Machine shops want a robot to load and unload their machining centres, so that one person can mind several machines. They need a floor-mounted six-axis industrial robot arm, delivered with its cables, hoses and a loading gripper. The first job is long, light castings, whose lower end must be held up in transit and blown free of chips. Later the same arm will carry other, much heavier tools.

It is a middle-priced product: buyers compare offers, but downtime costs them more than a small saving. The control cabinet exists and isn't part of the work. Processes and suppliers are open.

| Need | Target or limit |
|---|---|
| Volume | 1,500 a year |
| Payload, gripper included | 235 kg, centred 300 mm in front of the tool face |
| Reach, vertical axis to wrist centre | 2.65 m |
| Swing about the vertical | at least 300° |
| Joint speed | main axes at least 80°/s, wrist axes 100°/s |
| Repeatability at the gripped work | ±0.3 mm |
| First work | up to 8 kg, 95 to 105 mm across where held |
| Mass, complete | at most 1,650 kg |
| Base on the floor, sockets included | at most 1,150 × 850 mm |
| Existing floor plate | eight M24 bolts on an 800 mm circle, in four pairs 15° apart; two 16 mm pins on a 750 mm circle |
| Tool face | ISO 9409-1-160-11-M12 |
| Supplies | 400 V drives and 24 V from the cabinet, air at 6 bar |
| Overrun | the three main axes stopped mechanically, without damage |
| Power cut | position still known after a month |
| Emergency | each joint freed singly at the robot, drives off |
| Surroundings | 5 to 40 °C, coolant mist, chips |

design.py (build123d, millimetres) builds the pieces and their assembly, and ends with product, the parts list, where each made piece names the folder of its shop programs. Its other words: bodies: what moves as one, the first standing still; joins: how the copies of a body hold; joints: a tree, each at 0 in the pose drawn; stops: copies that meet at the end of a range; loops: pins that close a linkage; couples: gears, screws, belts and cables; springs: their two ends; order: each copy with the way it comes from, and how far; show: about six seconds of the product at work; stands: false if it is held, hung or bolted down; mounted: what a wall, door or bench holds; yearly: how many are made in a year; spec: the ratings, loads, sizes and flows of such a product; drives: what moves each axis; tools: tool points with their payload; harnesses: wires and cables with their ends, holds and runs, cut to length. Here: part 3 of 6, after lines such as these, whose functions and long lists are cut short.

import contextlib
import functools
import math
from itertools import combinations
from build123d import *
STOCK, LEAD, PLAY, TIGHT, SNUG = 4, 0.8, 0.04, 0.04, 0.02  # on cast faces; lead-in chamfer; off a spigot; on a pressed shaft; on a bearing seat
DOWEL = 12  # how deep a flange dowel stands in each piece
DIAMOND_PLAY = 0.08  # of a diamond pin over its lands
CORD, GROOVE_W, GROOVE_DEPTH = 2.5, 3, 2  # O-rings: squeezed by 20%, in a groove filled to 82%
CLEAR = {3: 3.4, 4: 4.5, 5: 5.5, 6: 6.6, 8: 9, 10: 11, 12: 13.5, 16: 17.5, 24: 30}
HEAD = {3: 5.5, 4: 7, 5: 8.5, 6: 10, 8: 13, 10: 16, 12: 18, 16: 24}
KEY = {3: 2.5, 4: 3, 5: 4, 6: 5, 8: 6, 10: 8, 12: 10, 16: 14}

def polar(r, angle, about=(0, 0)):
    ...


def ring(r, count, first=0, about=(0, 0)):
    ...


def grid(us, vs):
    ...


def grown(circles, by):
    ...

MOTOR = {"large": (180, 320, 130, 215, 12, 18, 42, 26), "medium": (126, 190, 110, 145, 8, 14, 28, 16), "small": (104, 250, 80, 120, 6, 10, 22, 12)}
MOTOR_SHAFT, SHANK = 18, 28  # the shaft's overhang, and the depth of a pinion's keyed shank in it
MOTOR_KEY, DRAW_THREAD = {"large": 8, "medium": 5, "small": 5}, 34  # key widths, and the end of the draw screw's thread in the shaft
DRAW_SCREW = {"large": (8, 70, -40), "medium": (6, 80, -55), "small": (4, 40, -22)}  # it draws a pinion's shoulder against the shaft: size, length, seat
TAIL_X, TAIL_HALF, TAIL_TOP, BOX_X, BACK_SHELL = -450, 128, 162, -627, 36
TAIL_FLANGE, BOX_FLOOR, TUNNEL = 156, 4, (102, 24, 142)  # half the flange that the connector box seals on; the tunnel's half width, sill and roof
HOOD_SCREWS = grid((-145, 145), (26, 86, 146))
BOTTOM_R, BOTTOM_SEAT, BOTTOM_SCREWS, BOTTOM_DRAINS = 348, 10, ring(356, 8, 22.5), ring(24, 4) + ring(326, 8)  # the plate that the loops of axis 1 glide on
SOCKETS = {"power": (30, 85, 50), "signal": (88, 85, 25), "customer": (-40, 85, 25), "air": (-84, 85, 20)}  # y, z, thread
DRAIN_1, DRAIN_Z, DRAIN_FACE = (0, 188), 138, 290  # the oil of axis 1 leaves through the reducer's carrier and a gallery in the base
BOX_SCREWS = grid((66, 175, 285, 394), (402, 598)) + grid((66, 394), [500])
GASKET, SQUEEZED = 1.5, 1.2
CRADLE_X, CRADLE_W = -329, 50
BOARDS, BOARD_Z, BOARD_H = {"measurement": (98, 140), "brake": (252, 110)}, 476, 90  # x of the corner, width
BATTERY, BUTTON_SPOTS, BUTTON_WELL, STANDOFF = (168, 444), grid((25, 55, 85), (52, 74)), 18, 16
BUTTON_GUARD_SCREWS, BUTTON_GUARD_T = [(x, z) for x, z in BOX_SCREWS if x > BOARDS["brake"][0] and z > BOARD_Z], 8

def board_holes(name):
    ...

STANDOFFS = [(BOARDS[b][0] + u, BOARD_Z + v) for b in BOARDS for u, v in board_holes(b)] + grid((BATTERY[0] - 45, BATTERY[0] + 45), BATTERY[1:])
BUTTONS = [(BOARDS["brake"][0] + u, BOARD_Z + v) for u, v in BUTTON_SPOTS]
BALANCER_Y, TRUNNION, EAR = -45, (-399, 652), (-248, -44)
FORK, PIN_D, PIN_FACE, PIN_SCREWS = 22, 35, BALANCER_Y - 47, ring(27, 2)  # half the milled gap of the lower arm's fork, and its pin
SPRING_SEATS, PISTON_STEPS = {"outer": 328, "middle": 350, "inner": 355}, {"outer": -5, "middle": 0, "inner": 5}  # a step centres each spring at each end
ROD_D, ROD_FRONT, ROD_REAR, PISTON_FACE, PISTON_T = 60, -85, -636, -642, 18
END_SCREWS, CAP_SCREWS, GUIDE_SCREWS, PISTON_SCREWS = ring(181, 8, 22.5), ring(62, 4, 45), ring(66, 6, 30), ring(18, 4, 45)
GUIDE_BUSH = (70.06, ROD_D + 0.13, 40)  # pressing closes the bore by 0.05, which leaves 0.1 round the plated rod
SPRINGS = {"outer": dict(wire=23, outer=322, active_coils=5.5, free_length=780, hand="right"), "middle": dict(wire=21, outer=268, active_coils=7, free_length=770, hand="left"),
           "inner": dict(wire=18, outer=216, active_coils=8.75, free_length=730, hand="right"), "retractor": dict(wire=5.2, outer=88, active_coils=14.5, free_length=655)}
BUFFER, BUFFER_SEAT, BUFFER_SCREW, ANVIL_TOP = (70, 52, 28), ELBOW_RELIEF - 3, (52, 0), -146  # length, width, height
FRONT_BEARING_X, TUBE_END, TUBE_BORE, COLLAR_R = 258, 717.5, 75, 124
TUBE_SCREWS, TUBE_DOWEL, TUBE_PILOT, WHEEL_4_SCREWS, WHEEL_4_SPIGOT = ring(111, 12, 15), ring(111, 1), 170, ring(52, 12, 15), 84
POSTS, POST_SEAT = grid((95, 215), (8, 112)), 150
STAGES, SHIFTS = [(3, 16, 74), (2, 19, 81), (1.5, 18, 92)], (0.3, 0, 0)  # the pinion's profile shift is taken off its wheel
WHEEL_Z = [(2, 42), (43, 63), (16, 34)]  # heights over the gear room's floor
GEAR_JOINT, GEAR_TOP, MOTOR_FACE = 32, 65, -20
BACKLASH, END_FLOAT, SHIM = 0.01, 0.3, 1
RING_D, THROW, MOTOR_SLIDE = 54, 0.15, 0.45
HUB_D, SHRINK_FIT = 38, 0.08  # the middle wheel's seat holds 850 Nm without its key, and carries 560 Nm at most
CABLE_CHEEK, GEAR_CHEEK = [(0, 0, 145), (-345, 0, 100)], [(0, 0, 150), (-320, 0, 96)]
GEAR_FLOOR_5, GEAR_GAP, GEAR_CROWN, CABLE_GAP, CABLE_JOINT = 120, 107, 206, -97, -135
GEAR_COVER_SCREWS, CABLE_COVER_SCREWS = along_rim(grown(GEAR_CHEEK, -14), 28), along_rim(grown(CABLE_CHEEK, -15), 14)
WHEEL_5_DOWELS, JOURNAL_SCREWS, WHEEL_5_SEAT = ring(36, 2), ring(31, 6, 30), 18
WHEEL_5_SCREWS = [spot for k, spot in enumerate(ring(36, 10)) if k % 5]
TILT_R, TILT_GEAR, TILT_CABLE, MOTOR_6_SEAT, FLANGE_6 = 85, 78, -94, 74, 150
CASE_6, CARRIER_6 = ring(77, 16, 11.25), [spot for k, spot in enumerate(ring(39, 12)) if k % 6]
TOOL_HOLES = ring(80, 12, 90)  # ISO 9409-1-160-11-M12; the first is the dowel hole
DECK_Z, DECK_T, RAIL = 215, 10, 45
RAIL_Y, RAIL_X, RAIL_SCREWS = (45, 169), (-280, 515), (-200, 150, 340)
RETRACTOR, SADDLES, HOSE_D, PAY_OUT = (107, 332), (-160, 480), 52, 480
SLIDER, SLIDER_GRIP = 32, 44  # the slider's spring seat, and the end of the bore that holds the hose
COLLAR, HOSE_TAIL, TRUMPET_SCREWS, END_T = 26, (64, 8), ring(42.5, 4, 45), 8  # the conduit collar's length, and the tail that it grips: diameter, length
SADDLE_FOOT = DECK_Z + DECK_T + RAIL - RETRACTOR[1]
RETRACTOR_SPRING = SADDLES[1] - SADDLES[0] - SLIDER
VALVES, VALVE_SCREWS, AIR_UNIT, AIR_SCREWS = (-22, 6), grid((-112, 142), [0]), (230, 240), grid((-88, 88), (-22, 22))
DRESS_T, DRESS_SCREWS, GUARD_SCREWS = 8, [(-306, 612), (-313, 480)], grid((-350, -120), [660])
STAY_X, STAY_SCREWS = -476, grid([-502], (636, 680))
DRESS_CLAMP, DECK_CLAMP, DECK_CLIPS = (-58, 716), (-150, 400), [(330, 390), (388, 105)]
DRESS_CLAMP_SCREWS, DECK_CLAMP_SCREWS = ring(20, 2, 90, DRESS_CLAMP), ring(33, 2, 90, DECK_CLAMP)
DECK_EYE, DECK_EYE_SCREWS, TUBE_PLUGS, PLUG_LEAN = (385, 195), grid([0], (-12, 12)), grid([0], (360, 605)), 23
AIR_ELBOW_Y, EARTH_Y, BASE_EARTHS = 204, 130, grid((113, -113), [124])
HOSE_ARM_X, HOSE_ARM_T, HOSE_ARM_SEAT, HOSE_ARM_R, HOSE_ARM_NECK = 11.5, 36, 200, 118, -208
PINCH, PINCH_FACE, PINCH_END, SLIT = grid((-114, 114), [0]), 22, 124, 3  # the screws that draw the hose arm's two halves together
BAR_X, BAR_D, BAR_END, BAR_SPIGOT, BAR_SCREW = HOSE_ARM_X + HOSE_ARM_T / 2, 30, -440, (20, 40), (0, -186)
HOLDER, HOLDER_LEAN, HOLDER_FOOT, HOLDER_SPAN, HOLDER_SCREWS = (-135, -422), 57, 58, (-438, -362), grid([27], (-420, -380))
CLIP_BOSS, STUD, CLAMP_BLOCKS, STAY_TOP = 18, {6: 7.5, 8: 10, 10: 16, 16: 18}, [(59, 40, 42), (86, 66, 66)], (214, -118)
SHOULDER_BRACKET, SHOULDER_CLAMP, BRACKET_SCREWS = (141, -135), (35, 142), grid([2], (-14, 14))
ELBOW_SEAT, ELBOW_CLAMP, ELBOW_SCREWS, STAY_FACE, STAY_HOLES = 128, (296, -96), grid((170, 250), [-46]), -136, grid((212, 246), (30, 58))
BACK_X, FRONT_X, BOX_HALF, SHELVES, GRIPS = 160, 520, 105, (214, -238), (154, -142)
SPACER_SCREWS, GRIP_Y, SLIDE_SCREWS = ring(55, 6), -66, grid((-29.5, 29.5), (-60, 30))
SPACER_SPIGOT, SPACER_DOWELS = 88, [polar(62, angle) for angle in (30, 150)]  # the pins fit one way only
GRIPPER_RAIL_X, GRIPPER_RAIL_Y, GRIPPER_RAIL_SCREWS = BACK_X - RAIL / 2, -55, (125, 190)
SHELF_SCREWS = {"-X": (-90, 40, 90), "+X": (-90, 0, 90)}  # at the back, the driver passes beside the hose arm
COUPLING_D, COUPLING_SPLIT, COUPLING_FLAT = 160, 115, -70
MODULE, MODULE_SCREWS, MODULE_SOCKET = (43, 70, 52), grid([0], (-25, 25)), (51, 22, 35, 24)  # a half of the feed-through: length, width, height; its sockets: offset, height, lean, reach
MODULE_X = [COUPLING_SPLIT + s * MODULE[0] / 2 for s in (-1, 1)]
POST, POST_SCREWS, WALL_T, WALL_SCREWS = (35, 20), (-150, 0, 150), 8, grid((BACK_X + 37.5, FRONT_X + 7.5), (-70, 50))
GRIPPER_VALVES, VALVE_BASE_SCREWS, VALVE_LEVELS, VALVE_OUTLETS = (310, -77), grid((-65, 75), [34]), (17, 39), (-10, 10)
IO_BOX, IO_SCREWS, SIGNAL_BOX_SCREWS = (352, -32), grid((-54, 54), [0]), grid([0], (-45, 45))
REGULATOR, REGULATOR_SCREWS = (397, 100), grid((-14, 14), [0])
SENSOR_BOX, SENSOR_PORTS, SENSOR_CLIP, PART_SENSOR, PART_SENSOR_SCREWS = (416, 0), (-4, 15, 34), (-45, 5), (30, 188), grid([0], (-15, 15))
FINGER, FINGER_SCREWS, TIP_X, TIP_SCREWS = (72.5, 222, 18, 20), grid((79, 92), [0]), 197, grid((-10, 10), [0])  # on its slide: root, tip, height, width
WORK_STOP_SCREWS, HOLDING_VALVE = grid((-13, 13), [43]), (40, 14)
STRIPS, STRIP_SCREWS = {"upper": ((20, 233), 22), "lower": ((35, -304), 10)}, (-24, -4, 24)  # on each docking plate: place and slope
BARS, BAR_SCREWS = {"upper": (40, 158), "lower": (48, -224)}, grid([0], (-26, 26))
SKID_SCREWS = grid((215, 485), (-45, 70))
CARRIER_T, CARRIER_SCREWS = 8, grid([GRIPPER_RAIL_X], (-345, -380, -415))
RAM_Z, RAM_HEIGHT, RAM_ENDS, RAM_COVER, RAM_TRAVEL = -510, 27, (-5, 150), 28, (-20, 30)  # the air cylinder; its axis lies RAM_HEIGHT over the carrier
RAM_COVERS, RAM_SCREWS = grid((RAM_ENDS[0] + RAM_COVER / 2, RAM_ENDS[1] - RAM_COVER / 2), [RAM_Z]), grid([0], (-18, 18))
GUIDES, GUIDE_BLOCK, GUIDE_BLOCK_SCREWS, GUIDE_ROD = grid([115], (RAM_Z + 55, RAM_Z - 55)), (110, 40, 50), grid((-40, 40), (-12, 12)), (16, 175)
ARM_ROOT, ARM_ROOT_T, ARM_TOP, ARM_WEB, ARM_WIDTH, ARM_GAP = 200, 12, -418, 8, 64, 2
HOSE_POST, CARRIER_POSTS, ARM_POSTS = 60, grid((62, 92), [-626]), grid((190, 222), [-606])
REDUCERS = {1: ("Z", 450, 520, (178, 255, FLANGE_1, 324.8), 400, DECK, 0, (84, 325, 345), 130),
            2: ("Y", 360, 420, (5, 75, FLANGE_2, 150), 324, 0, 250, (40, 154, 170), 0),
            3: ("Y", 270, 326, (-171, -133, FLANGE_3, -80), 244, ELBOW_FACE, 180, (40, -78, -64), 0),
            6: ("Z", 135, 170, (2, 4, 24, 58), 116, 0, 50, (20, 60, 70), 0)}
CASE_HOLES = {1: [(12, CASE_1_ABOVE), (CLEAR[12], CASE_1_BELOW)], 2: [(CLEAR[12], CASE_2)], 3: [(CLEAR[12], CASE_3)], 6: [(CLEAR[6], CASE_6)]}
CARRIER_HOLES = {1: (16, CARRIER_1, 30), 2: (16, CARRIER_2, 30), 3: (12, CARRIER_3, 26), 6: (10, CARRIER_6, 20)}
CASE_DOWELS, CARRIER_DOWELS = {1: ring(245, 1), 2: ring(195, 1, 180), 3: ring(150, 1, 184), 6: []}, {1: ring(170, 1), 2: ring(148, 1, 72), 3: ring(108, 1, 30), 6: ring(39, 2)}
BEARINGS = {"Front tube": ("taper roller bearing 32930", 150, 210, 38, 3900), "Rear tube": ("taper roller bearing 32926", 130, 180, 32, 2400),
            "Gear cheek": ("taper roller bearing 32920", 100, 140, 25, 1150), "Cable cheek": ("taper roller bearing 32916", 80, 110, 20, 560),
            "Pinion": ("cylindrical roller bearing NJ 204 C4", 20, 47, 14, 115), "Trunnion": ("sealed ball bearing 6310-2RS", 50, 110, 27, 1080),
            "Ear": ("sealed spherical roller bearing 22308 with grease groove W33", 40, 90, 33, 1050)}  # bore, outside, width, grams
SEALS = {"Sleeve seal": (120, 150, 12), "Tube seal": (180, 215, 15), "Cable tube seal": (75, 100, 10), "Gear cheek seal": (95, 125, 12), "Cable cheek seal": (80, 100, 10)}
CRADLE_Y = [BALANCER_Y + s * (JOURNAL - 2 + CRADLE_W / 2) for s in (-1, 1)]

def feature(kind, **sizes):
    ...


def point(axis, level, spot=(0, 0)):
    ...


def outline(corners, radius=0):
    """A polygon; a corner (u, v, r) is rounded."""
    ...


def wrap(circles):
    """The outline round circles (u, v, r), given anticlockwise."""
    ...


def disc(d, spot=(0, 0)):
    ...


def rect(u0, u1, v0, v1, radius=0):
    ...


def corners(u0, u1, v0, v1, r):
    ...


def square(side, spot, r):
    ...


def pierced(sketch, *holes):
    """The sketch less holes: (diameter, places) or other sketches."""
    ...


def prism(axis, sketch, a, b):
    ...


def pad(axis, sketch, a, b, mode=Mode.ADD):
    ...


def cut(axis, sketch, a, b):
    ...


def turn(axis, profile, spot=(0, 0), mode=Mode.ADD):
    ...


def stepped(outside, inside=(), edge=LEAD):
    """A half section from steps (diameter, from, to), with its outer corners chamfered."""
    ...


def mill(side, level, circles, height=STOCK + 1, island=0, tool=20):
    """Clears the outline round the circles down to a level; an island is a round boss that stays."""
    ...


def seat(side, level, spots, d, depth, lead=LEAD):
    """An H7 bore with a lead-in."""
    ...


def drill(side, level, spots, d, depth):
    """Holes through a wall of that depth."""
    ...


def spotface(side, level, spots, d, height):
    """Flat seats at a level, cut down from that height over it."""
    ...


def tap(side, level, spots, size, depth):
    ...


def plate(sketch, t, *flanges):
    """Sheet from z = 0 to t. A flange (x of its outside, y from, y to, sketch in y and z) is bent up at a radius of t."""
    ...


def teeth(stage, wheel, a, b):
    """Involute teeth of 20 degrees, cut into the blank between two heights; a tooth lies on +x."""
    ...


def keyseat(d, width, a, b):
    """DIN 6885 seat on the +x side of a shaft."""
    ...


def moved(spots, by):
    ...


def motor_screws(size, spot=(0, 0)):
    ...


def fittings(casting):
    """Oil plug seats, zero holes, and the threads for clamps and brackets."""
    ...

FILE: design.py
def make_pull_rod():
    with BuildPart() as part:
        turn("Z", stepped([(ROD_D - PLAY, ROD_REAR, ROD_FRONT), (24, ROD_FRONT, ROD_FRONT + 5), (27, ROD_FRONT + 5, ROD_FRONT + 28)], edge=1))
        feature("thread", d=27, a=ROD_FRONT + 5, b=ROD_FRONT + 28, relief=(24, ROD_FRONT))
        tap("-Z", ROD_REAR, PISTON_SCREWS, 12, 24)
    return part.part


def make_ear_pin():
    with BuildPart() as part:
        turn("Z", stepped([(PIN_D - SNUG, -89, -22), (PIN_D + SNUG, -20, 0), (68, 0, 5)]))
        tap("+Z", 5, [(0, 0)], 10, 20)  # for the puller
        drill("+Z", 5, PIN_SCREWS, CLEAR[6], 5)
    return part.part


def make_ear_spacer():
    """Its sleeve is pressed into the ear's bearing, so that it stays there until the pin is in."""
    with BuildPart() as part:
        turn("Z", stepped([(40 + SNUG, -16, 0), (52, 0, 5.4)], [(PIN_D + SNUG, -16, 5.4)], 0.8))
    return part.part


def tip(stage, wheel):
    return round(STAGES[stage][0] * (STAGES[stage][1 + wheel] + 2 + 2 * SHIFTS[stage] * (-1 if wheel else 1)), 2)


def make_axis_4_wheel():
    a, b = WHEEL_Z[0]
    with BuildPart() as part:
        turn("Z", stepped([(WHEEL_4_SPIGOT - SNUG, -5, 0), (129.8, 0, SHIM), (146, SHIM, a), (tip(0, True), a, b)], [(TUBE_BORE, -5, 22), (184, 22, b)], 0.5))
        drill("+Z", 22, WHEEL_4_SCREWS, CLEAR[10], 22)
        teeth(0, True, a, b)
    return part.part


def make_axis_5_wheel():
    """The seal's track is smaller than the bearing's seat, and a cone of 20 degrees leads the lip onto it."""
    (a, b), face, track = WHEEL_Z[0], TILT_GEAR - GEAR_FLOOR_5, SEALS["Gear cheek seal"][0] / 2
    profile = stepped([(40 - SNUG, face - 5, face), (2 * track, face, -26), (100 + SNUG, -26, 0), (110, 0, a), (tip(0, True), a, b)], edge=0.5)
    cone = {(track - 0.5, face): (track - 2.5, face), (track, face + 0.5): (track, face + 7)}
    with BuildPart() as part:
        turn("Z", [cone.get(p, p) for p in profile])
        seat("+Z", b, [(0, 0)], 100, b - WHEEL_5_SEAT)  # a cap seals it over the screws
        drill("+Z", WHEEL_5_SEAT, WHEEL_5_SCREWS, CLEAR[12], WHEEL_5_SEAT - face)
        drill("+Z", WHEEL_5_SEAT, WHEEL_5_DOWELS, 11.7, WHEEL_5_SEAT - face)
        seat("-Z", face, WHEEL_5_DOWELS, 12, 17, 0)
        drill("+Z", b, ring(78, 10), 32, b - a)
        teeth(0, True, a, b)
    return part.part


def make_output_pinion():
    a, b = WHEEL_Z[1]
    with BuildPart() as part:
        turn("Z", stepped([(20 + SNUG, -14, 0), (28, 0, 1), (tip(0, False), 1, a), (HUB_D + SHRINK_FIT, a, b), (26, b, GEAR_TOP), (20 + SNUG, GEAR_TOP, GEAR_TOP + 14)], edge=0.5))
        keyseat(HUB_D, 10, a + 0.5, b + 5)
        teeth(0, False, 1, a)
    return part.part


def make_middle_pinion():
    a, b = WHEEL_Z[2][1], GEAR_TOP - 1
    with BuildPart() as part:
        turn("Z", stepped([(20 + SNUG, -14, 0), (25 + TIGHT, 0, a), (tip(1, False), a, b), (28, b, GEAR_TOP), (20 + SNUG, GEAR_TOP, GEAR_TOP + 14)], edge=0.5))
        keyseat(25, 8, 17, 32)
        teeth(1, False, a, b)
    return part.part


def keyed_wheel(stage, bore, key):
    width = WHEEL_Z[stage][1] - WHEEL_Z[stage][0]
    with BuildPart() as part:
        turn("Z", stepped([(tip(stage, True), 0, width)], [(bore, 0, width)], 0.5))
        drill("+Z", width, ring(round(tip(stage, True) / 2) - 26, 6, 30), 25, width)
        cut("Z", rect(0, bore / 2 + 3.3, -key / 2, key / 2), 0, width)  # keyway to DIN 6885
        feature("keyway", w=key, to=bore / 2 + 3.3, a=0, b=width)
        teeth(stage, True, 0, width)
    return part.part


def make_eccentric_ring():
    """The bore lies off centre toward +x; a drilled dot marks the thick side."""
    with BuildPart() as part:
        turn("Z", stepped([(RING_D + TIGHT, 0, 14)], [(46.4, 0, 14)], 0.8))
        seat("+Z", 14, [(THROW, 0)], 47, 14.5, 0)
        drill("+Z", 14, [(-24.8, 0)], 1.5, 0)
    return part.part


def make_middle_wheel():
    return keyed_wheel(1, HUB_D, 10)


def make_input_wheel():
    return keyed_wheel(2, 25, 8)


def make_motor_pinion():
    end = MOTOR_FACE + MOTOR_SHAFT
    with BuildPart() as part:
        turn("Z", stepped([(MOTOR["medium"][7] - SNUG, end - SHANK, end), (22.5, end, 15), (tip(2, False), 15, 35)], edge=0.5))
        drill("+Z", 35, [(0, 0)], CLEAR[6], 35 + SHANK - end)
        keyseat(MOTOR["medium"][7], 5, end - 23, end - 5)
        teeth(2, False, 15, 35)
    return part.part


def make_cable_tube():
    with BuildPart() as part:
        turn("Z", stepped([(TUBE_BORE + 2 * TIGHT, -20, 150)], [(66, -20, 150)], 1.2))
    return part.part


def make_cable_journal():
    end = TILT_CABLE - CABLE_JOINT
    with BuildPart() as part:
        turn("Z", stepped([(48 - PLAY, -5, 0), (80 + SNUG, 0, end + SHIM + 0.5), (88, end + SHIM + 0.5, end + 5)], [(42, -5, end + 5)]))
        drill("+Z", end + 5, JOURNAL_SCREWS, CLEAR[6], end + 5)
        spotface("+Z", end - 2, JOURNAL_SCREWS, 11, 7)
    return part.part


def make_turning_disc():
    with BuildPart() as part:  # tool face to ISO 9409-1-160
        turn("Z", stepped([(124, -26, -18), (200, -18, 0)], [(50, -26, -8), (100, -8, 0)]))
        drill("+Z", -8, CARRIER_6, CLEAR[10], 18)
        spotface("+Z", -18, CARRIER_6, 17, 10)
        seat("+Z", -8, CARRIER_DOWELS[6], 10 + SNUG, 18.5, 0)
        tap("+Z", 0, TOOL_HOLES[1:], 12, 21.5)
        seat("+Z", 0, TOOL_HOLES[:1], 12, 19, 0)
        fittings("disc")
    return part.part


def make_deck_post():
    with BuildPart() as part:
        turn("Z", stepped([(38, POST_SEAT, DECK_Z)], [(CLEAR[12], POST_SEAT, DECK_Z)], 0.3))
    return part.part


def make_tool_adapter():
    with BuildPart() as part:
        turn("Z", stepped([(100 - PLAY, -6, 0), (208, 0, HOSE_ARM_X), (HOSE_ARM_SEAT, HOSE_ARM_X, 50)], [(70, -6, 50)]))
        drill("+Z", 50, TOOL_HOLES[1::2], CLEAR[12], 50)
        spotface("+Z", 23, TOOL_HOLES[1::2], 20, 27)
        tap("+Z", 50, SPACER_SCREWS, 10, 24)
        seat("+Z", 50, TOOL_HOLES[:1], 12, 51, 0)
        seat("+Z", 50, SPACER_DOWELS, 10, DOWEL, 0)
    return part.part


def coupling_half(outside, inside, a, b, module):
    """From a to b along the axis, pinned at both faces, with a flat for its half of the feed-through."""
    with BuildPart() as part:
        turn("Z", stepped(outside, inside, 1.5))
        seat("-Z", a, SPACER_DOWELS, 10 + SNUG, DOWEL + 1, 0)
        seat("+Z", b, SPACER_DOWELS, 10, DOWEL, 0)
        drill("+Z", b, SPACER_SCREWS, CLEAR[10], b - a)
        mill("-X", COUPLING_FLAT, corners(-52, 52, a - 12, b + 12, 11), COUPLING_D / 2 + COUPLING_FLAT + 0.5)
        tap("-X", COUPLING_FLAT, [(v, module) for _, v in MODULE_SCREWS], 5, 12)
    return part.part


def make_coupling_head():
    return coupling_half([(70 - PLAY, 44, 50), (146, 50, 66), (COUPLING_D, 66, COUPLING_SPLIT)], [(56, 44, 58), (SPACER_SPIGOT, 58, COUPLING_SPLIT)], 50, COUPLING_SPLIT, MODULE_X[0])


def make_coupling_block():
    spigot, a, b = SPACER_SPIGOT - PLAY, COUPLING_SPLIT, BACK_X
    return coupling_half([(spigot, a - 6, a), (COUPLING_D, a, b), (spigot, b, b + 6)], [(76, a - 6, b + 6)], a, b, MODULE_X[1])


def make_hose_bar():
    d, length = BAR_SPIGOT
    with BuildPart() as part:
        turn("Z", stepped([(BAR_D - PLAY, BAR_END, HOSE_ARM_NECK), (d - PLAY, HOSE_ARM_NECK, HOSE_ARM_NECK + length)]))
        drill("+X", d / 2, [BAR_SCREW], CLEAR[6], d)
    return part.part


def make_chafe_pad():
    with BuildPart() as part:
        plate(pierced(rect(-20, 20, -45, 45, 10), (CLEAR[6], grid([0], (-25, 25)))), 8)
    return part.part


def make_hose_trumpet():
    with BuildPart() as part:
        outside = stepped([(69.8, -9, 0), (104, 0, 46), (88, 46, 92)], edge=1.5)[:-2]
        turn("Z", outside + [(41, 92), (36, 72), (32.5, 50), (31, 25), (31, -8), (32, -9)])
        tap("-Z", 0, TRUMPET_SCREWS, 5, 14)
    return part.part


def make_hose_slider():
    tail, nose = COLLAR - HOSE_TAIL[1], SLIDER + RETRACTOR_SPRING - PAY_OUT
    with BuildPart() as part:
        turn("Z", stepped([(HOSE_TAIL[0], tail, COLLAR), (93.4, COLLAR, SLIDER), (75, SLIDER, nose)], [(HOSE_D, tail, SLIDER_GRIP), (62, SLIDER_GRIP, nose)], 1.5))  # the nose guides the spring and ends the stroke
    return part.part


def make_retractor_tube():
    with BuildPart() as part:
        pad("Z", pierced(disc(100), disc(94)), 0, SADDLES[1] - SADDLES[0])
        drill("-X", -50, TUBE_PLUGS, 10, 3)  # for greasing the slider
    return part.part


def make_retractor_saddle():
    half = [(72, SADDLE_FOOT), (72, SADDLE_FOOT + 14, 2), (54, SADDLE_FOOT + 14, 1), (54, 54, 53)]
    with BuildPart() as part:
        plate(pierced(outline(half + [(-p[0], *p[1:]) for p in half[::-1]]), disc(66)), 20)
        seat("+Z", 20, [(0, 0)], 99.8, 10)  # tight on the drawn tube at its least size
        seat("+Z", 10, [(0, 0)], 70, 10.5, 0)
        spotface("+Z", 4.5, TRUMPET_SCREWS, 10, 5.5)
        drill("+Z", 4.5, TRUMPET_SCREWS, CLEAR[5], 4.5)
        drill("+Y", SADDLE_FOOT + 14, grid([y - RETRACTOR[0] for y in RAIL_Y], [10]), CLEAR[8], 14)
    return part.part


def rail_section():
    """Aluminium profile 45 x 45 with a 10 mm T-slot in two sides."""
    h = RAIL / 2
    side = [(h - 2, -h), (h, 2 - h), (h, -5), (h - 5, -5), (h - 5, -10), (h - 12, -10), (h - 12, 10), (h - 5, 10), (h - 5, 5), (h, 5), (h, h - 2), (h - 2, h)]
    return side + [(-u, -v) for u, v in side]


def make_deck_rail():
    with BuildPart() as part:
        pad("X", outline(rail_section()), *RAIL_X)
        drill("+Z", RAIL / 2, grid(RAIL_SCREWS, [0]), CLEAR[8], RAIL)
        tap("+Z", RAIL / 2, grid(SADDLES, [0]), 8, 18)
        tap("+X", RAIL_X[1], [(0, 0)], 8, 20)
    return part.part


def make_rail_end():
    with BuildPart() as part:
        plate(pierced(rect(RAIL_Y[0] - RAIL / 2, RAIL_Y[1] + 52, -RAIL / 2, RAIL / 2, 3), (CLEAR[8], grid(RAIL_Y, [0]))), END_T)
        tap("+Z", END_T, [(AIR_ELBOW_Y, 0)], 8, END_T + 3)
        tap("+Z", END_T, [(EARTH_Y, 0)], 6, END_T + 2)
    return part.part


def make_upper_rail():
    with BuildPart() as part:
        pad("X", outline(rail_section()), 100, 300)
        tap("+Z", RAIL / 2, grid(GRIPPER_RAIL_SCREWS, [0]), 8, 18)
        tap("+Y", RAIL / 2 - 12, grid((170, 225), [0]), 8, 24)
    return part.part


def make_lower_rail():
    with BuildPart() as part:
        pad("X", outline(rail_section()), -430, -100)
        tap("+Z", RAIL / 2, grid([-z for z in GRIPPER_RAIL_SCREWS], [0]), 8, 18)
        tap("+Y", RAIL / 2 - 12, grid((-225, -290, *(z for _, z in CARRIER_SCREWS)), [0]), 8, 24)
    return part.part


def make_guide_block():
    """About the middle of its bar; it stands on its underside."""
    length, width, height = GUIDE_BLOCK
    with BuildPart() as part:
        pad("X", rect(-width / 2, width / 2, -height / 2, height / 2, 1), -length / 2, length / 2)
        seat("+X", length / 2, [(0, RAM_HEIGHT - height / 2)], 20, length + 1, 0)
        tap("-Z", -height / 2, GUIDE_BLOCK_SCREWS, 6, 14)
    return part.part


def holder_section():
    """An extruded clamp: an eye for the hose bar, a lug that is slit into two ears, and the leg that carries the hose."""
    half = [(10, HOLDER[0] + HOLDER_FOOT, 2), (10, -34, 10), (22, -16, 14), (22, 12, 10), (15, 18, 2), (15, 38, 3)]
    return pierced(outline(half + [(-u, v, r) for u, v, r in half[::-1]]), disc(BAR_D + 0.1))


def make_holder_block():
    with BuildPart() as part:
        pad("Z", holder_section(), *HOLDER_SPAN)
        pad("Z", rect(-SLIT / 2, SLIT / 2, 0, 40), *HOLDER_SPAN, Mode.SUBTRACT)
        drill("-X", -15, HOLDER_SCREWS, CLEAR[8], 15 - SLIT / 2)
        tap("+X", 15, HOLDER_SCREWS, 8, 15)
        tap("-Y", HOLDER[0] + HOLDER_FOOT, [(0, HOLDER[1])], 10, 20)
    return part.part


def coil(name, length):
    outer, wire = SPRINGS[name]["outer"], SPRINGS[name]["wire"]
    with BuildPart() as part:
        pad("Z", pierced(disc(outer), disc(outer - 2 * wire)), 0, length)
    return part.part


def make_outer_spring():
    return coil("outer", SPRING_SEATS["outer"] - PISTON_STEPS["outer"] - PISTON_AT)


def make_middle_spring():
    return coil("middle", SPRING_SEATS["middle"] - PISTON_STEPS["middle"] - PISTON_AT)


def make_inner_spring():
    return coil("inner", SPRING_SEATS["inner"] - PISTON_STEPS["inner"] - PISTON_AT)


def make_retractor_spring():
    return coil("retractor", RETRACTOR_SPRING)


# ================================================================ sheet and plate
def flat(t, sketch, *holes):
    with BuildPart() as part:
        plate(pierced(sketch, *holes), t)
    return part.part


def make_connector_hood():
    """Drawn upside down: x lies across the robot, y along it. It is seal-welded to the connector plate all round."""
    half, y0, y1 = TAIL_HALF + 5, BOX_X, TAIL_X - SQUEEZED - 3
    with BuildPart() as part:
        plate(rect(6 - half, half - 6, y0, y1), 3, *((s * half, y0, y1, rect(y0, y1, 6, TAIL_TOP - BOX_FLOOR)) for s in (-1, 1)))
    return part.part


def box_flange(floor):
    """The connector box's flange and its gasket, with heights from that floor."""
    return pierced(rect(-TAIL_FLANGE, TAIL_FLANGE, BOX_FLOOR + 6 - floor, TAIL_TOP - floor, 8), rect(3 - TAIL_HALF, TAIL_HALF - 3, TUNNEL[1] - floor, TUNNEL[2] - floor, 8), (CLEAR[6], moved(HOOD_SCREWS, (0, -floor))))


def make_connector_plate():
    """The floor of the connector box, with the sockets' wall and the flange bent up from it."""
    half, long, top = TAIL_HALF + 2, (TAIL_X - SQUEEZED - BOX_X) / 2, TAIL_TOP - 3 - BOX_FLOOR
    wall = pierced(outline([(-half, 6), (half, 6), (half, top, 3), (-half, top, 3)]), *((d + 0.3, [(y, z - BOX_FLOOR)]) for y, z, d in SOCKETS.values()))
    with BuildPart() as part:
        plate(rect(6 - long, long - 6, -half, half), 3, (-long, -half, half, wall), (long, -half, half, box_flange(BOX_FLOOR)))
    return part.part


def make_connector_gasket():
    with BuildPart() as part:
        plate(box_flange(0), GASKET)
    return part.part


def make_bottom_plate():
    ears = [wrap([(u, v, 10), (0.94 * u, 0.94 * v, 10)]) for u, v in BOTTOM_SCREWS]
    return flat(3, (disc(2 * BOTTOM_R) + ears).face(), (CLEAR[6], BOTTOM_SCREWS), (10, BOTTOM_DRAINS))


def make_glide_liner():
    return flat(2, disc(2 * BOTTOM_R - 18), (8, BOTTOM_DRAINS))


def make_board_cover():
    return flat(3, rect(54, 406, 390, 610, 12), (CLEAR[6], BOX_SCREWS), (7.1, STANDOFFS), (BUTTON_WELL, BUTTONS))


def make_board_gasket():
    """Bonded to the cover. It spans the buttons' wells as a diaphragm, 0.5 clear of the caps, which touch nothing until they are pressed."""
    return flat(GASKET, rect(54, 406, 390, 610, 12), (CLEAR[6], BOX_SCREWS), (6.6, STANDOFFS))


def make_button_guard():
    """Each cap lies 13 under its face, in a well that only a fingertip enters"""
    with BuildPart() as part:
        plate(rect(BOARDS["brake"][0] + 4, 406, 488, 610, 12), BUTTON_GUARD_T)
        drill("+Z", BUTTON_GUARD_T, BUTTONS, BUTTON_WELL, BUTTON_GUARD_T)
        drill("+Z", BUTTON_GUARD_T, BUTTON_GUARD_SCREWS, CLEAR[6], BUTTON_GUARD_T)
    return part.part


def make_measurement_board():
    with BuildPart() as part:
        pad("Z", pierced(rect(0, BOARDS["measurement"][1], 0, BOARD_H), (4.3, board_holes("measurement"))), 0, 1.6)
    return part.part


def make_brake_board():
    with BuildPart() as part:
        pad("Z", pierced(rect(0, BOARDS["brake"][1], 0, BOARD_H), (4.3, board_holes("brake"))), 0, 1.6)
    return part.part


def make_end_plate():
    with BuildPart() as part:
        plate(pierced(outline(ring(200, 8, 22.5), 20), (CLEAR[12], END_SCREWS), disc(90)), 12)
        tap("-Z", 0, CAP_SCREWS, 6, 14)
    return part.part


def make_hatch_cover():
    return flat(6, wrap([(48, 0, 32), (-48, 0, 32)]), (CLEAR[5], grid((-68, 68), [0])))


def make_hatch_gasket():
    return flat(GASKET, wrap([(48, 0, 32), (-48, 0, 32)]), (CLEAR[5], grid((-68, 68), [0])), wrap([(35, 0, 22), (-35, 0, 22)]))


def make_wrist_gasket():
    return flat(GASKET, wrap(CABLE_CHEEK), (CLEAR[8], CABLE_COVER_SCREWS), wrap(grown(CABLE_CHEEK, -26)))


def make_end_cap():
    return flat(3, disc(150), (CLEAR[6], CAP_SCREWS), (4, [(0, 0)]))


def make_dress_plate():
    with BuildPart() as part:
        plate(pierced(outline([(-430, 440), (-296, 440), (-272, 586), (-30, 590), (-30, 756), (-88, 756), (-88, 700), (-520, 700), (-520, 580)], 14), (CLEAR[10], DRESS_SCREWS)), DRESS_T)
        tap("+Z", DRESS_T, GUARD_SCREWS + STAY_SCREWS + DRESS_CLAMP_SCREWS, 6, DRESS_T + 2)
    return part.part


def make_hose_guard():
    return flat(3, outline([(-385, 636, 25), (-80, 636, 14), (-80, 694, 3), (-385, 694, 3)]), (CLEAR[6], GUARD_SCREWS))


def make_hose_stay():
    """The arch over the balancer: x lies across the robot from the balancer's plane, y is the height."""
    edge, top = BALANCER_Y - CRADLE_Y[0] + CRADLE_W / 2, TRUNNION[1] + 240
    web = outline([(edge - 8, 620), (edge - 8, top, 183), (-130, top, 4), (-130, top - 22, 4), (edge - 30, top - 22, 165), (edge - 30, 620, 4)])
    with BuildPart() as part:
        plate(web, 4, (edge, 620, 695, pierced(rect(620, 695, 8, 40), (CLEAR[6], [(z, STAY_X - x) for x, z in STAY_SCREWS]))))
    return part.part


def make_deck_plate():
    with BuildPart() as part:
        plate(pierced(outline([(-200, -10), (420, -10), (400, 420), (300, 500), (-280, 500), (-280, 70)], 15), (CLEAR[12], POSTS)), DECK_T)
        tap("+Z", DECK_T, grid(RAIL_SCREWS, RAIL_Y), 8, DECK_T + 3)
        tap("+Z", DECK_T, moved(VALVE_SCREWS, VALVES) + moved(AIR_SCREWS, AIR_UNIT) + DECK_CLAMP_SCREWS + DECK_CLIPS + moved(DECK_EYE_SCREWS, DECK_EYE), 6, DECK_T + 2)
    return part.part


def make_deck_eye():
    """Drawn upside down."""
    with BuildPart() as part:
        plate(pierced(rect(-10, 20, -22, 22), (CLEAR[6], DECK_EYE_SCREWS)), 3, (26, -22, 22, pierced(outline([(-22, 6), (22, 6), (22, 48, 21), (-22, 48, 21)]), (20, [(0, 27)]))))
    return part.part


def make_shoulder_bracket():
    u, v = SHOULDER_CLAMP
    leaf = outline([(-25, 8), (25, 8), (25, 60, 10), (u + 31, v - 30, 10), (u + 31, v + 18, 5), (u - 31, v + 18, 5), (-25, 100, 10)])
    with BuildPart() as part:
        plate(pierced(rect(-10, 22, -25, 25), (CLEAR[6], BRACKET_SCREWS)), 4, (30, -25, 25, pierced(leaf, (CLEAR[6], ring(20, 2, 0, SHOULDER_CLAMP)))))
    return part.part


def across(spots):
    """Places on the arm housing, for the brackets whose x lies across it."""
    return [(-y, x) for x, y in spots]


def make_elbow_bracket():
    edge = 4 - STAY_FACE
    web = outline([(35, 150, 6), (100, 150, 6), (100, 196, 4), (edge - 8, 196, 3), (edge - 8, 325), (56, 325, 6), (35, 270, 10)])
    with BuildPart() as part:
        plate(pierced(web, (CLEAR[6], across(ELBOW_SCREWS + [STAY_TOP] + ring(20, 2, 90, ELBOW_CLAMP)))), 4, (edge, 206, 325, outline([(206, 8), (325, 8), (325, 52, 4), (278, 52, 4), (262, 22, 6), (206, 16, 3)])))
    return part.part


def make_bracket_stay():
    """Drawn upside down: x lies across the arm housing, -y along it."""
    edge = 4 - STAY_FACE
    leaf = pierced(outline([(-262, 8), (-198, 8), (-198, 112, 6), (-262, 112, 6)]), (CLEAR[6], [(-x, ELBOW_SEAT - z) for x, z in STAY_HOLES]))
    with BuildPart() as part:
        plate(pierced(rect(104, edge - 8, -262, -198), (CLEAR[6], [(-STAY_TOP[1], -STAY_TOP[0])])), 4, (edge, -262, -198, leaf))
    return part.part


def shelf_screws(side):
    return grid(SHELF_SCREWS[side], [z + 6 for z in SHELVES])


def make_back_plate():
    rails = grid([GRIPPER_RAIL_Y], [s * z for s in (-1, 1) for z in GRIPPER_RAIL_SCREWS])
    with BuildPart() as part:
        plate(pierced(rect(-BOX_HALF, BOX_HALF, -246, 240, 4), disc(SPACER_SPIGOT - 3), rect(-20, 80, 100, 195, 20), rect(-20, 80, -205, -100, 20)), 20)
        seat("-Z", 0, [(0, 0)], SPACER_SPIGOT, 7)
        seat("-Z", 0, SPACER_DOWELS, 10 + SNUG, DOWEL + 1, 0)
        drill("+Z", 20, SPACER_SCREWS, CLEAR[10], 20)
        drill("+Z", 20, shelf_screws("-X"), CLEAR[6], 20)
        drill("+Z", 20, rails, CLEAR[8], 20)
        tap("+Z", 20, grid([s * (BOX_HALF - POST[1] / 2) for s in (-1, 1)], POST_SCREWS), 6, 12)
    return part.part


def make_box_post():
    width, t = POST
    with BuildPart() as part:
        plate(rect(BACK_X + 20, BACK_X + 20 + width, SHELVES[1] + 13, SHELVES[0] - 1, 1), t)
        drill("+X", BACK_X + 20 + width, grid(POST_SCREWS, [t / 2]), CLEAR[6], width)
        tap("+Z", t, WALL_SCREWS[:2], 6, t + 2)
    return part.part


def make_box_wall():
    shape = outline([(BACK_X + 24, -90), (FRONT_X + 18, -90), (FRONT_X + 18, 70), (REGULATOR[0] + 25, 70), (REGULATOR[0] + 25, 116), (REGULATOR[0] - 25, 116), (REGULATOR[0] - 25, 70), (BACK_X + 24, 70)], 5)
    with BuildPart() as part:
        plate(pierced(shape, (CLEAR[6], WALL_SCREWS + moved(SIGNAL_BOX_SCREWS, IO_BOX) + moved(REGULATOR_SCREWS, REGULATOR))), WALL_T)
        tap("+Z", WALL_T, moved([spot[::-1] for spot in IO_SCREWS], SENSOR_BOX), 6, WALL_T + 2)
    return part.part


def make_shelf():
    with BuildPart() as part:
        plate(pierced(rect(BACK_X + 20, FRONT_X, -BOX_HALF, BOX_HALF), rect(240, 460, -30, 70, 25)), 12)
        for side, x in (("-X", BACK_X + 20), ("+X", FRONT_X)):
            tap(side, x, grid(SHELF_SCREWS[side], [6]), 6, 17)
        tap("+Z", 12, moved(VALVE_BASE_SCREWS, GRIPPER_VALVES) + SKID_SCREWS, 6, 14)
    return part.part


def make_skid_plate():
    with BuildPart() as part:
        plate(pierced(rect(BACK_X + 22, FRONT_X - 10, -BOX_HALF, BOX_HALF, 5), rect(240, 460, -30, 70, 25)), 15)
        drill("+Z", 15, SKID_SCREWS, CLEAR[6], 15)
    return part.part


def make_front_plate():
    with BuildPart() as part:
        plate(pierced(rect(-BOX_HALF, BOX_HALF, -246, 240, 4), (26, grid([10], (60, -50))), (16, [PART_SENSOR])), 15)
        drill("+Z", 15, shelf_screws("+X"), CLEAR[6], 15)
        drill("+Z", 15, moved(PART_SENSOR_SCREWS, PART_SENSOR), CLEAR[4], 15)
        tap("+Z", 15, [s for z in GRIPS for s in moved(SLIDE_SCREWS, (GRIP_Y, z))] + [SENSOR_CLIP], 6, 17)
        tap("+X", BOX_HALF, [(z, x - FRONT_X) for x, z in WALL_SCREWS[2:]], 6, 15)
    return part.part


def make_finger():
    root, end, height, width = FINGER
    with BuildPart() as part:
        plate(rect(root, end, -height / 2, height / 2, 2), width)
        drill("+Y", height / 2, moved(FINGER_SCREWS, (0, width / 2)), CLEAR[6], height)
        drill("+Z", width, moved(TIP_SCREWS, (TIP_X, 0)), CLEAR[5], width)
    return part.part


def make_finger_tip():
    """It stands 3 proud of its finger, toward +y, and is changed when worn."""
    with BuildPart() as part:
        plate(rect(-24, 24, -FINGER[2] / 2, FINGER[2] / 2 + 3, 2), 10)
        tap("+Z", 10, TIP_SCREWS, 5, 12)
    return part.part


def make_work_stop():
    with BuildPart() as part:
        plate(rect(-22, 22, -36, 51, 3), 8)
        drill("+Z", 8, WORK_STOP_SCREWS, CLEAR[5], 8)
    return part.part


def strip_screws(which):
    spot, slope = STRIPS[which]
    return [polar(r, slope, spot) for r in STRIP_SCREWS]


def docking_plate(which, shape, heights):
    with BuildPart() as part:
        plate(pierced(outline(shape, 6), (CLEAR[8], grid([GRIPPER_RAIL_X], heights)), (CLEAR[6], moved(BAR_SCREWS, BARS[which]))), 8)
        tap("+Z", 8, strip_screws(which), 8, 11)
    return part.part


def make_docking_strip():
    return flat(8, rect(-37, 37, -14, 14, 3), (CLEAR[8], grid(STRIP_SCREWS, [0])))


def make_docking_bar():
    with BuildPart() as part:
        plate(rect(-14, 14, -38, 38, 3), 12)
        tap("+Z", 12, BAR_SCREWS, 6, 14)
    return part.part


def make_upper_docking_plate():
    return docking_plate("upper", [(-52, 189), (20, 194), (24, 115), (58, 121), (58, 177), (100, 188), (106, 145), (152, 153), (152, 308), (-52, 231)], (170, 225))


def make_lower_docking_plate():
    return docking_plate("lower", [(-4, -345), (152, -315), (152, -164), (36, -188), (36, -276), (-4, -284)], (-225, -290))

def make_arm_carrier():
    x0, x1 = GRIPPER_RAIL_X - RAIL / 2, GRIPPER_RAIL_X + RAIL / 2
    shape = outline([(-42, -644), (146, -644), (146, -598), (204, -598), (204, -430), (x1, -430), (x1, -330), (x0, -330), (x0, -430), (58, -430), (58, -478), (-42, -478)], 6)
    holes = [s for spot in GUIDES for s in moved(GUIDE_BLOCK_SCREWS, spot)] + [s for spot in RAM_COVERS for s in moved(RAM_SCREWS, spot)]
    with BuildPart() as part:
        plate(pierced(shape, (CLEAR[8], CARRIER_SCREWS), (CLEAR[6], holes)), CARRIER_T)
        tap("+Z", CARRIER_T, CARRIER_POSTS, 6, CARRIER_T + 2)
    return part.part


# ================================================================ bought parts
@functools.cache
def cap_screw(size, length):
    head = HEAD[size]
    with BuildPart() as part:
        turn("Z", [(0, -length), (size / 2 - 0.6, -length), (size / 2, 0.6 - length), (size / 2, 0), (head / 2, 0), (head / 2, 0.9 * size), (0.44 * head, size), (0, size)])
        cut("Z", outline(ring(KEY[size] / math.sqrt(3), 6)), 0.45 * size, size)
    return part.part


def tube(outer, inner, length):
    with BuildPart() as part:
        pad("Z", pierced(disc(outer), disc(inner)) if inner else disc(outer), 0, length)
    return part.part


def dowel(d, length):
    with BuildPart() as part:
        turn("Z", stepped([(d, 0, length)]))
    return part.part


def diamond_pin(d, length):
    """The shank is pressed in. The end that stands out is relieved along x, and bears on two lands."""
    shank, land, neck = (d + SNUG) / 2, (d - DIAMOND_PLAY) / 2, DOWEL - 2
    with BuildPart() as part:
        turn("Z", [(0, 0), (shank - 0.5, 0), (shank, 0.5), (shank, neck), (land, neck), (land, length - 1.5), (land - LEAD, length), (0, length)])
        cut("Z", pierced(disc(2 * d), outline([(0.34 * d, 0), (0, 0.66 * d), (-0.34 * d, 0), (0, -0.66 * d)])), neck, length)
    return part.part


def eye_bolt():
    with BuildPart() as part:
        turn("Z", [(0, -26), (8, -26), (8, 0), (17.5, 0), (15, 12), (0, 12)])
        add(Pos(0, 0, 33) * Rot(0, 90, 0) * Solid.make_torus(24.5, 7))
    return part.part


def oil_plug():
    with BuildPart() as part:
        turn("Z", stepped([(12, -12, 0), (22, 0, 6)]))
        cut("Z", outline(ring(3.5, 6)), 0, 6)
    return part.part


def breather():
    with BuildPart() as part:
        turn("Z", stepped([(12, -12, 0), (17, 0, 14), (24, 14, 26)]))
        pad("Z", outline(ring(11, 6)), 0, 7)
    return part.part


def drain_plug():
    with BuildPart() as part:
        turn("Z", stepped([(12, -10, 0), (17, 0, 10)]))
        cut("Z", outline(ring(4.6, 6)), 4, 10)
        cut("Z", disc(5), -10, 10)
    return part.part


def grease_nipple():
    with BuildPart() as part:
        turn("Z", [(0, -5.5), (3.4, -5.5), (4, -4.9), (4, 3), (2.4, 4.5), (2.4, 6), (3.25, 7.5), (2.2, 10), (0, 10)])
        pad("Z", outline(ring(9 / math.sqrt(3), 6)), 0, 3)
    return part.part


def set_screw(size, length):
    with BuildPart() as part:
        turn("Z", stepped([(size, -length, 0)], edge=0.6))
        cut("Z", outline(ring(size / 2 / math.sqrt(3), 6)), -0.6 * size, 0)
    return part.part


def lock_nut():
    with BuildPart() as part:
        pad("Z", outline(ring(10 / math.sqrt(3), 6)), 0, 5.2)
        turn("Z", [(0, 5.2), (4.7, 5.2), (4, 7), (0, 7)])
        cut("Z", disc(6), 0, 7)
    return part.part


def standoff():
    with BuildPart() as part:
        turn("Z", [(0, 0), (3.55, 0), (3.55, STANDOFF), (2, STANDOFF), (2, STANDOFF - 8), (0, STANDOFF - 8)])
    return part.part


def elbow_damper():
    """Its face is at x = 0."""
    with BuildPart() as part:
        pad("Z", pierced(rect(0, BUFFER[0], -BUFFER[1] / 2, BUFFER[1] / 2, 6), (CLEAR[8], [BUFFER_SCREW])), 0, BUFFER[2])
        cut("Z", disc(15, BUFFER_SCREW), 12, BUFFER[2])
    return part.part


def pad_damper(d, height, stud):
    with BuildPart() as part:
        turn("Z", stepped([(stud, -STUD[stud], 0), (d, 0, height)], edge=stud / 10))
        cut("Z", outline(ring(stud / 3, 6)), 3, height)
    return part.part


def sealing_cap():
    with BuildPart() as part:
        turn("Z", [(0, 0), (0, -2), (47, -2), (47, -10), (49, -10), (50.15, -9), (50.15, 0)])
    return part.part


def grease_ring():
    """It turns with the inner ring, and its lip runs on the outer ring's face."""
    with BuildPart() as part:
        turn("Z", [(40.05, SHIM), (53, SHIM), (53, 0.02), (53.5, 0.02), (53.5, SHIM + 0.5), (40.05, SHIM + 0.5)])
    return part.part


def o_ring(circles):
    """As it lies in its groove."""
    path = wrap(circles).outer_wire()
    with BuildPart() as part:
        sweep(Plane(path @ 0, (0, 0, 1), path % 0).location * disc(CORD), path)
    return part.part


def conduit_collar():
    """Both halves. The ribs in its bore, which lie in the conduit's corrugations, are left out"""
    with BuildPart() as part:
        turn("Z", stepped([(80, 0, COLLAR)], [(HOSE_D + 0.4, 0, COLLAR - HOSE_TAIL[1]), (HOSE_TAIL[0], COLLAR - HOSE_TAIL[1], COLLAR)], 1.5))
    return part.part


def wear_ring():
    """Both halves. The ribs in its bore, which lie in the conduit's corrugations, are left out"""
    with BuildPart() as part:
        turn("Z", [(HOSE_D / 2, -14), (36, -14, 4), (41, 0, 20), (36, 14, 4), (HOSE_D / 2, 14)])
        for s in (-1, 1):
            cut("Y", disc(8, (s * 33, 0)), 8 * s, 40 * s)
    return part.part


def hose_sleeve():
    """Both halves, without the ribs in the bore"""
    with BuildPart() as part:
        turn("Z", [(HOSE_D / 2 + 3, -25), (45, -25, 2), (45, -16, 1), (36, -16), (36, 16), (39, 16), (39, 54, 3), (46, 56, 1), (46, 64, 2), (36, 64, 2), (HOSE_D / 2, 40), (HOSE_D / 2, -20)])
    return part.part


def hose_clamp():
    """Both halves with their screws, about the sleeve's axis; its foot points to -y."""
    with BuildPart() as part:
        turn("Z", [(36, -16), (52, -16, 6), (52, 16, 6), (36, 16)])
        pad("Y", disc(26), -HOLDER_FOOT, -44)
        pad("Y", disc(10), -HOLDER_FOOT - STUD[10], -HOLDER_FOOT)
        for s in (-1, 1):
            pad("Y", disc(22, (s * 50, 0)), -16, 18)
            pad("Y", disc(HEAD[8], (s * 51, 0)), 18, 26)
            cut("Y", outline(ring(3.5, 6, 0, (s * 51, 0))), 21, 26)
    return part.part


def hose_post():
    """The bore lies along x."""
    with BuildPart() as part:
        pad("Z", disc(6), -STUD[6], 0)
        pad("Z", outline(ring(7.5, 6)), 0, HOSE_POST - 6)
        pad("X", outline(ring(11, 6, 0, (0, HOSE_POST))), -7, 7)
        pad("X", disc(11, (0, HOSE_POST)), -18, 18)
        cut("X", disc(6, (0, HOSE_POST)), -18, 18)
    return part.part


def nozzle():
    """A flat jet toward +x."""
    with BuildPart() as part:
        pad("Z", disc(6), -STUD[6], 0)
        pad("Y", outline([(-12, 0), (12, 0), (30, 6), (30, 10), (12, 16), (-12, 16)]), -9, 9)
        cut("X", rect(-7, 7, 7.5, 8.5), 20, 30)
    return part.part


def ram_barrel():
    """The air cylinder's pieces lie about its axis, x."""
    a, b = RAM_ENDS[0] + RAM_COVER, RAM_ENDS[1] - RAM_COVER
    with BuildPart() as part:
        pad("X", pierced(rect(-26, 26, -26, 26, 7), disc(40)), a, b)
        with Locations(*(Rot(90 * k, 0, 0) for k in range(4))):
            add([prism("X", rect(y - 2.5, y + 2.5, 22.5, 27), a, b) for y in (-10, 10)], mode=Mode.SUBTRACT)
    return part.part


def ram_cover(bore):
    half = RAM_COVER / 2
    with BuildPart() as part:
        pad("X", rect(-RAM_HEIGHT, RAM_HEIGHT, -RAM_HEIGHT, RAM_HEIGHT, 4), -half, half)
        cut("X", disc(bore or 30), -half, half if bore else 3 - half)
        for spot in RAM_SCREWS:
            cut("Z", disc(6, spot), -RAM_HEIGHT, 14 - RAM_HEIGHT)
    return part.part


def ram_rod():
    """The piston is drawn as long as it is with its two cushions"""
    a, b = RAM_ENDS[0] + RAM_COVER - RAM_TRAVEL[0], RAM_ENDS[1] - RAM_COVER - RAM_TRAVEL[1]
    with BuildPart() as part:
        turn("X", stepped([(40 - 2 * PLAY, a, b), (16 - PLAY, b, ARM_ROOT - 7), (12, ARM_ROOT - 7, ARM_ROOT + 36)]))
        pad("X", outline(ring(11, 6)), ARM_ROOT - 7, ARM_ROOT)
    return part.part


def long_nut():
    with BuildPart() as part:
        pad("Z", pierced(outline(ring(11, 6)), disc(12)), 0, 36)
    return part.part


def guide_rod():
    d, length = GUIDE_ROD
    with BuildPart() as part:
        turn("Z", stepped([(d - SNUG, 0, length)]))
        cut("Z", disc(8), 0, 20)
    return part.part


def slide_bush():
    with BuildPart() as part:
        turn("Z", stepped([(20 + TIGHT, -25, 0)], [(GUIDE_ROD[0] + 2 * PLAY, -25, 0)], 0.5))
    return part.part


def parallel_key(width, height, length):
    with BuildPart() as part:
        pad("X", wrap([(0, width / 2, width / 2), (0, length - width / 2, width / 2)]), 0, height)
    return part.part


def square_key(width, height, length):
    with BuildPart() as part:
        pad("X", rect(-width / 2, width / 2, 0, length), 0, height)
    return part.part


def lip_seal(d, outer, width):
    r, edge = d / 2, outer / 2
    with BuildPart() as part:
        turn("Z", [(r + 2, 0), (edge, 0), (edge, width), (edge - 2.5, width), (edge - 2.5, 2.5), (r + 4, 2.5), (r + 3, 0.8 * width), (r, 0.8 * width), (r, 0.55 * width)])
    return part.part


def guide_bush():
    outer, bore, length = GUIDE_BUSH
    with BuildPart() as part:
        turn("Z", stepped([(outer, 0, length)], [(bore, 0, length / 2 - 2), (bore + 2, length / 2 - 2, length / 2 + 2), (bore, length / 2 + 2, length)], 0.5))
        with Locations(*ring(bore / 2 - 1, 3)):
            add(prism("Z", disc(3.6), 0, length), mode=Mode.SUBTRACT)
    return part.part


def bearing_ring(name, inner):
    """The inner ring carries the rolling elements, drawn as one band in the outer ring's track"""
    d, outer, width = BEARINGS[name][1:4]
    r, h = d / 2, (outer - d) / 2
    with BuildPart() as part:
        if inner:
            turn("Z", [(r, 0), (r + 0.28 * h, 0), (r + 0.28 * h, 0.2 * width), (r + 0.84 * h, 0.2 * width), (r + 0.84 * h, 0.8 * width), (r + 0.28 * h, 0.8 * width), (r + 0.28 * h, width), (r, width)])
        else:
            track, a, b = r + 0.84 * h + 0.02, 0.2 * width - 0.02, 0.8 * width + 0.02
            mouth = [(track, width)] if "taper" in BEARINGS[name][0] else [(r + 0.76 * h, width), (r + 0.76 * h, b), (track, b)]  # a cup is open to its cone
            turn("Z", [(r + 0.76 * h, 0), (r + h, 0), (r + h, width), *mouth, (track, a), (r + 0.76 * h, a)])
    return part.part


def pinion_bearing_ring(inner):
    """The outer ring keeps the rollers, drawn as one band; the inner ring has one rib, at z = 0, and slides into them"""
    with BuildPart() as part:
        if inner:
            turn("Z", [(10, 0), (14.85, 0), (14.85, 2.45), (13.25, 2.45), (13.25, 12.5), (12.75, 14), (10, 14)])
        else:
            turn("Z", [(19.4, 0), (23.5, 0), (23.5, 14), (19.4, 14), (19.4, 11.5), (13.27, 11.5), (13.27, 2.5), (19.4, 2.5)])
    return part.part


def motor_sockets(size):
    return [(0, s * MOTOR[size][0] / 6) for s in (-1, 1)]


def motor_case(size):
    """The flange is at z = 0, the shaft points to -z, and the sockets are in the rear face."""
    side, length, spigot, _, screw, flange, shaft, _ = MOTOR[size]
    grooved = lambda sketch: pierced(sketch, (HEAD[screw] + 5, motor_screws(size)))
    body = lambda width: rect(-width / 2, width / 2, -width / 2, width / 2, side / 5)
    box, room = length - 62, side / 2 - 9
    with BuildPart() as part:
        turn("Z", stepped([(spigot - PLAY, -4, 1)]))
        pad("Z", pierced(wrap(square(min(side, 122) if size == "medium" else side, (0, 0), 13)), (CLEAR[screw], motor_screws(size))), 0, flange)
        pad("Z", grooved(body(side - 6)), flange, length - 2)
        for a, b in ((box, length - 18), (length - 17, length)):
            if size == "small":  # the connection box stands out, and the lead leaves it forward
                add(prism("Z", grooved(rect(-40, 40, -92, -30, 14)), a, b))
            pad("Z", grooved(body(side)), a, b)
        if size == "small":
            pad("Z", disc(34, (0, -74)), MOTOR_6_SEAT + 73, box)
        else:
            for spot in motor_sockets(size):
                pad("Z", disc(side / 6 + 4, spot), length, length + 12)
        if size == "large":
            with PolarLocations(0, 4):
                add([prism("X", rect(y - 3, y + 3, 150, box - 10), side / 2 - 6, side / 2) for y in (-44, -34, -24, 24, 34, 44)], mode=Mode.SUBTRACT)
        with Locations(*ring(0.47 * side, 4, 45)):
            add(prism("Z", disc(8), length, length + 3))
        turn("Z", [(0, -5), (shaft / 2 + 0.5, -5), (shaft / 2 + 0.5, 2), (shaft, 2), (shaft, flange + 6), (room, flange + 6), (room, 0.62 * length), (shaft, 0.62 * length),
                   (shaft, 0.62 * length + flange + 4), (room, 0.62 * length + flange + 4), (room, length - 6), (0, length - 6)], mode=Mode.SUBTRACT)
    return part.part


def motor_inside(size, which):
    """Stator, rotor, bearing, brake and resolver of a motor"""
    side, length, _, _, _, flange, shaft, bore = MOTOR[size]
    r, room, a, b = shaft / 2, side / 2 - 9, flange + 20, 0.62 * length - 14
    brake, gap = 0.62 * length + flange + 4, 0.56 * (side / 2 - 9)
    profile = {"stator": [(gap + 0.8, a), (gap + 4, a), (gap + 4, a - 12), (room - 5, a - 12), (room - 5, a), (room, a), (room, b), (room - 5, b), (room - 5, b + 12), (gap + 4, b + 12), (gap + 4, b), (gap + 0.8, b)],
               "rotor": [(0, SHANK - MOTOR_SHAFT + 1), (bore / 2, SHANK - MOTOR_SHAFT + 1), (bore / 2, -MOTOR_SHAFT), (r, -MOTOR_SHAFT), (r, flange + 6.05), (r + 3, flange + 6.05), (r + 3, a), (gap, a),
                         (gap, b), (r + 3, b), (r + 3, 0.62 * length - 0.05), (r, 0.62 * length - 0.05), (r, length - 10), (0, length - 10)],
               "bearing": [(r + 0.02, 0), (shaft, 0), (shaft, flange + 4), (r + 0.02, flange + 4)],
               "brake": [(r + 1, brake), (room, brake), (room, 0.86 * length), (r + 1, 0.86 * length)],
               "resolver": [(r + 0.5, length - 22), (r + 16, length - 22), (r + 16, length - 6), (r + 0.5, length - 6)]}[which]
    with BuildPart() as part:
        turn("Z", profile)
        if which == "rotor":
            cut("Z", rect(0, bore / 2 + 2.7, -MOTOR_KEY[size] / 2, MOTOR_KEY[size] / 2), -MOTOR_SHAFT, SHANK - MOTOR_SHAFT)
            cut("Z", disc(DRAW_SCREW[size][0]), 0, DRAW_THREAD)
    return part.part


def input_gear(size, d, a, b):
    """The keyed input gear that comes with a reducer, in the motor's coordinates. A screw draws its shoulder against the shaft."""
    (shaft, bore), (screw, _, floor) = MOTOR[size][6:], DRAW_SCREW[size]
    with BuildPart() as part:
        turn("Z", stepped([(d, -b, -a), (shaft - 4, -a, -MOTOR_SHAFT), (bore - SNUG, -MOTOR_SHAFT, SHANK - MOTOR_SHAFT)],
                          [(HEAD[screw] + 2, -b, floor), (CLEAR[screw], floor, SHANK - MOTOR_SHAFT)]))
        pad("Z", rect(bore / 2 - 3, bore / 2 + 2.5, -MOTOR_KEY[size] / 2, MOTOR_KEY[size] / 2), 3 - MOTOR_SHAFT, SHANK - MOTOR_SHAFT - 3)
    return part.part


def reducer_case(number):
    axis, d, flange_d, (front, a, b, rear), carrier, *_ = REDUCERS[number]
    with BuildPart() as part:
        turn(axis, stepped([(d - PLAY, front, a), (flange_d, a, b), (d - PLAY, b, rear)], [(carrier + 0.06, front, front + 10), (carrier + 8.06, front + 10, rear - 6), (carrier + 0.06, rear - 6, rear)], 0.5))
        for size, spots in CASE_HOLES[number] + [(10.1, [spot]) for spot in CASE_DOWELS[number]]:
            with Locations(*(point(axis, 0, s) for s in spots)):
                add(prism(axis, disc(size), a, b), mode=Mode.SUBTRACT)
    return part.part


def reducer_carrier(number):
    """Output flange, two cycloid discs and the hold flange on three crankshafts with their spur gears."""
    axis, _, _, (front, _, _, rear), d, face, pilot, (gear, a, b), hollow = REDUCERS[number]
    size, spots, depth = CARRIER_HOLES[number]
    middle, thick = (front + rear) / 2 + 6, (rear - front) / 7
    with BuildPart() as part:
        turn(axis, stepped([*[(pilot - PLAY, face - 5, face)] * bool(pilot), (d - PLAY * (not pilot), face, front + 10.03), (d + 8, front + 10.03, middle - thick - 2)], edge=0.5))
        for z in (middle - thick - 1, middle):
            pad(axis, disc(d + 5), z, z + thick)
        turn(axis, stepped([(d + 8, middle + thick + 1, rear - 6.03), (d, rear - 6.03, rear)], edge=0.5))
        for spot in ring(0.36 * d if hollow else 0.26 * d, 3, 90):
            pad(axis, disc(d / 8, spot), middle - thick - 3, rear - 1 if hollow else a)
            if not hollow:
                pad(axis, disc(0.52 * d - gear - 0.4, spot), a, b)
        if hollow:
            pad(axis, disc(hollow + 30), rear, b + 1)
            pad(axis, disc(hollow + 40), b + 0.05, b + 4)
            pad(axis, disc(hollow + 40), rear, a - 0.05)
            cut(axis, disc(hollow), face, b + 4)
            cut(axis, disc(10, DRAIN_1), face, middle - thick - 2)
        for spot in CARRIER_DOWELS[number]:
            cut(axis, disc(10 if number == 6 else 10.1, spot), face, face + DOWEL + (number < 6))
        with Locations(*(point(axis, 0, s) for s in spots)):
            add(prism(axis, disc(size), face, face + depth), mode=Mode.SUBTRACT)
    return part.part


def socket(d):
    """A round bulkhead connector with a sealed back shell; the panel lies under z = 0, and the inside of the robot is toward -z."""
    with BuildPart() as part:
        turn("Z", stepped([(d - 3, -BACK_SHELL, -16), (d, -16, 0), (d + 8, 0, 4), (d, 4, 22)], edge=0.5))
        cut("Z", disc(d - 5), 8, 22)
    return part.part


def socket_nut(d):
    with BuildPart() as part:
        pad("Z", pierced(outline(ring((d + 6) / math.sqrt(3), 6)), disc(d)), -8, -3)
    return part.part


def block_clamp(bore):
    """DIN 3015-1, both halves; the bore lies along x."""
    width, pitch, height = CLAMP_BLOCKS[bore > 32]
    with BuildPart() as part:
        pad("Z", pierced(rect(-15, 15, -width / 2, width / 2, 3), (CLEAR[6], ring(pitch / 2, 2, 90))), 0, height)
        cut("X", disc(bore, (0, height / 2)), -15, 15)
        cut("Z", pierced(rect(-20, 20, -width, width), rect(-14, 14, 1 - width / 2, width / 2 - 1)), height / 2 - 0.4, height / 2 + 0.4)
    return part.part


def clip_height(bore):
    return CLIP_BOSS + bore / 2
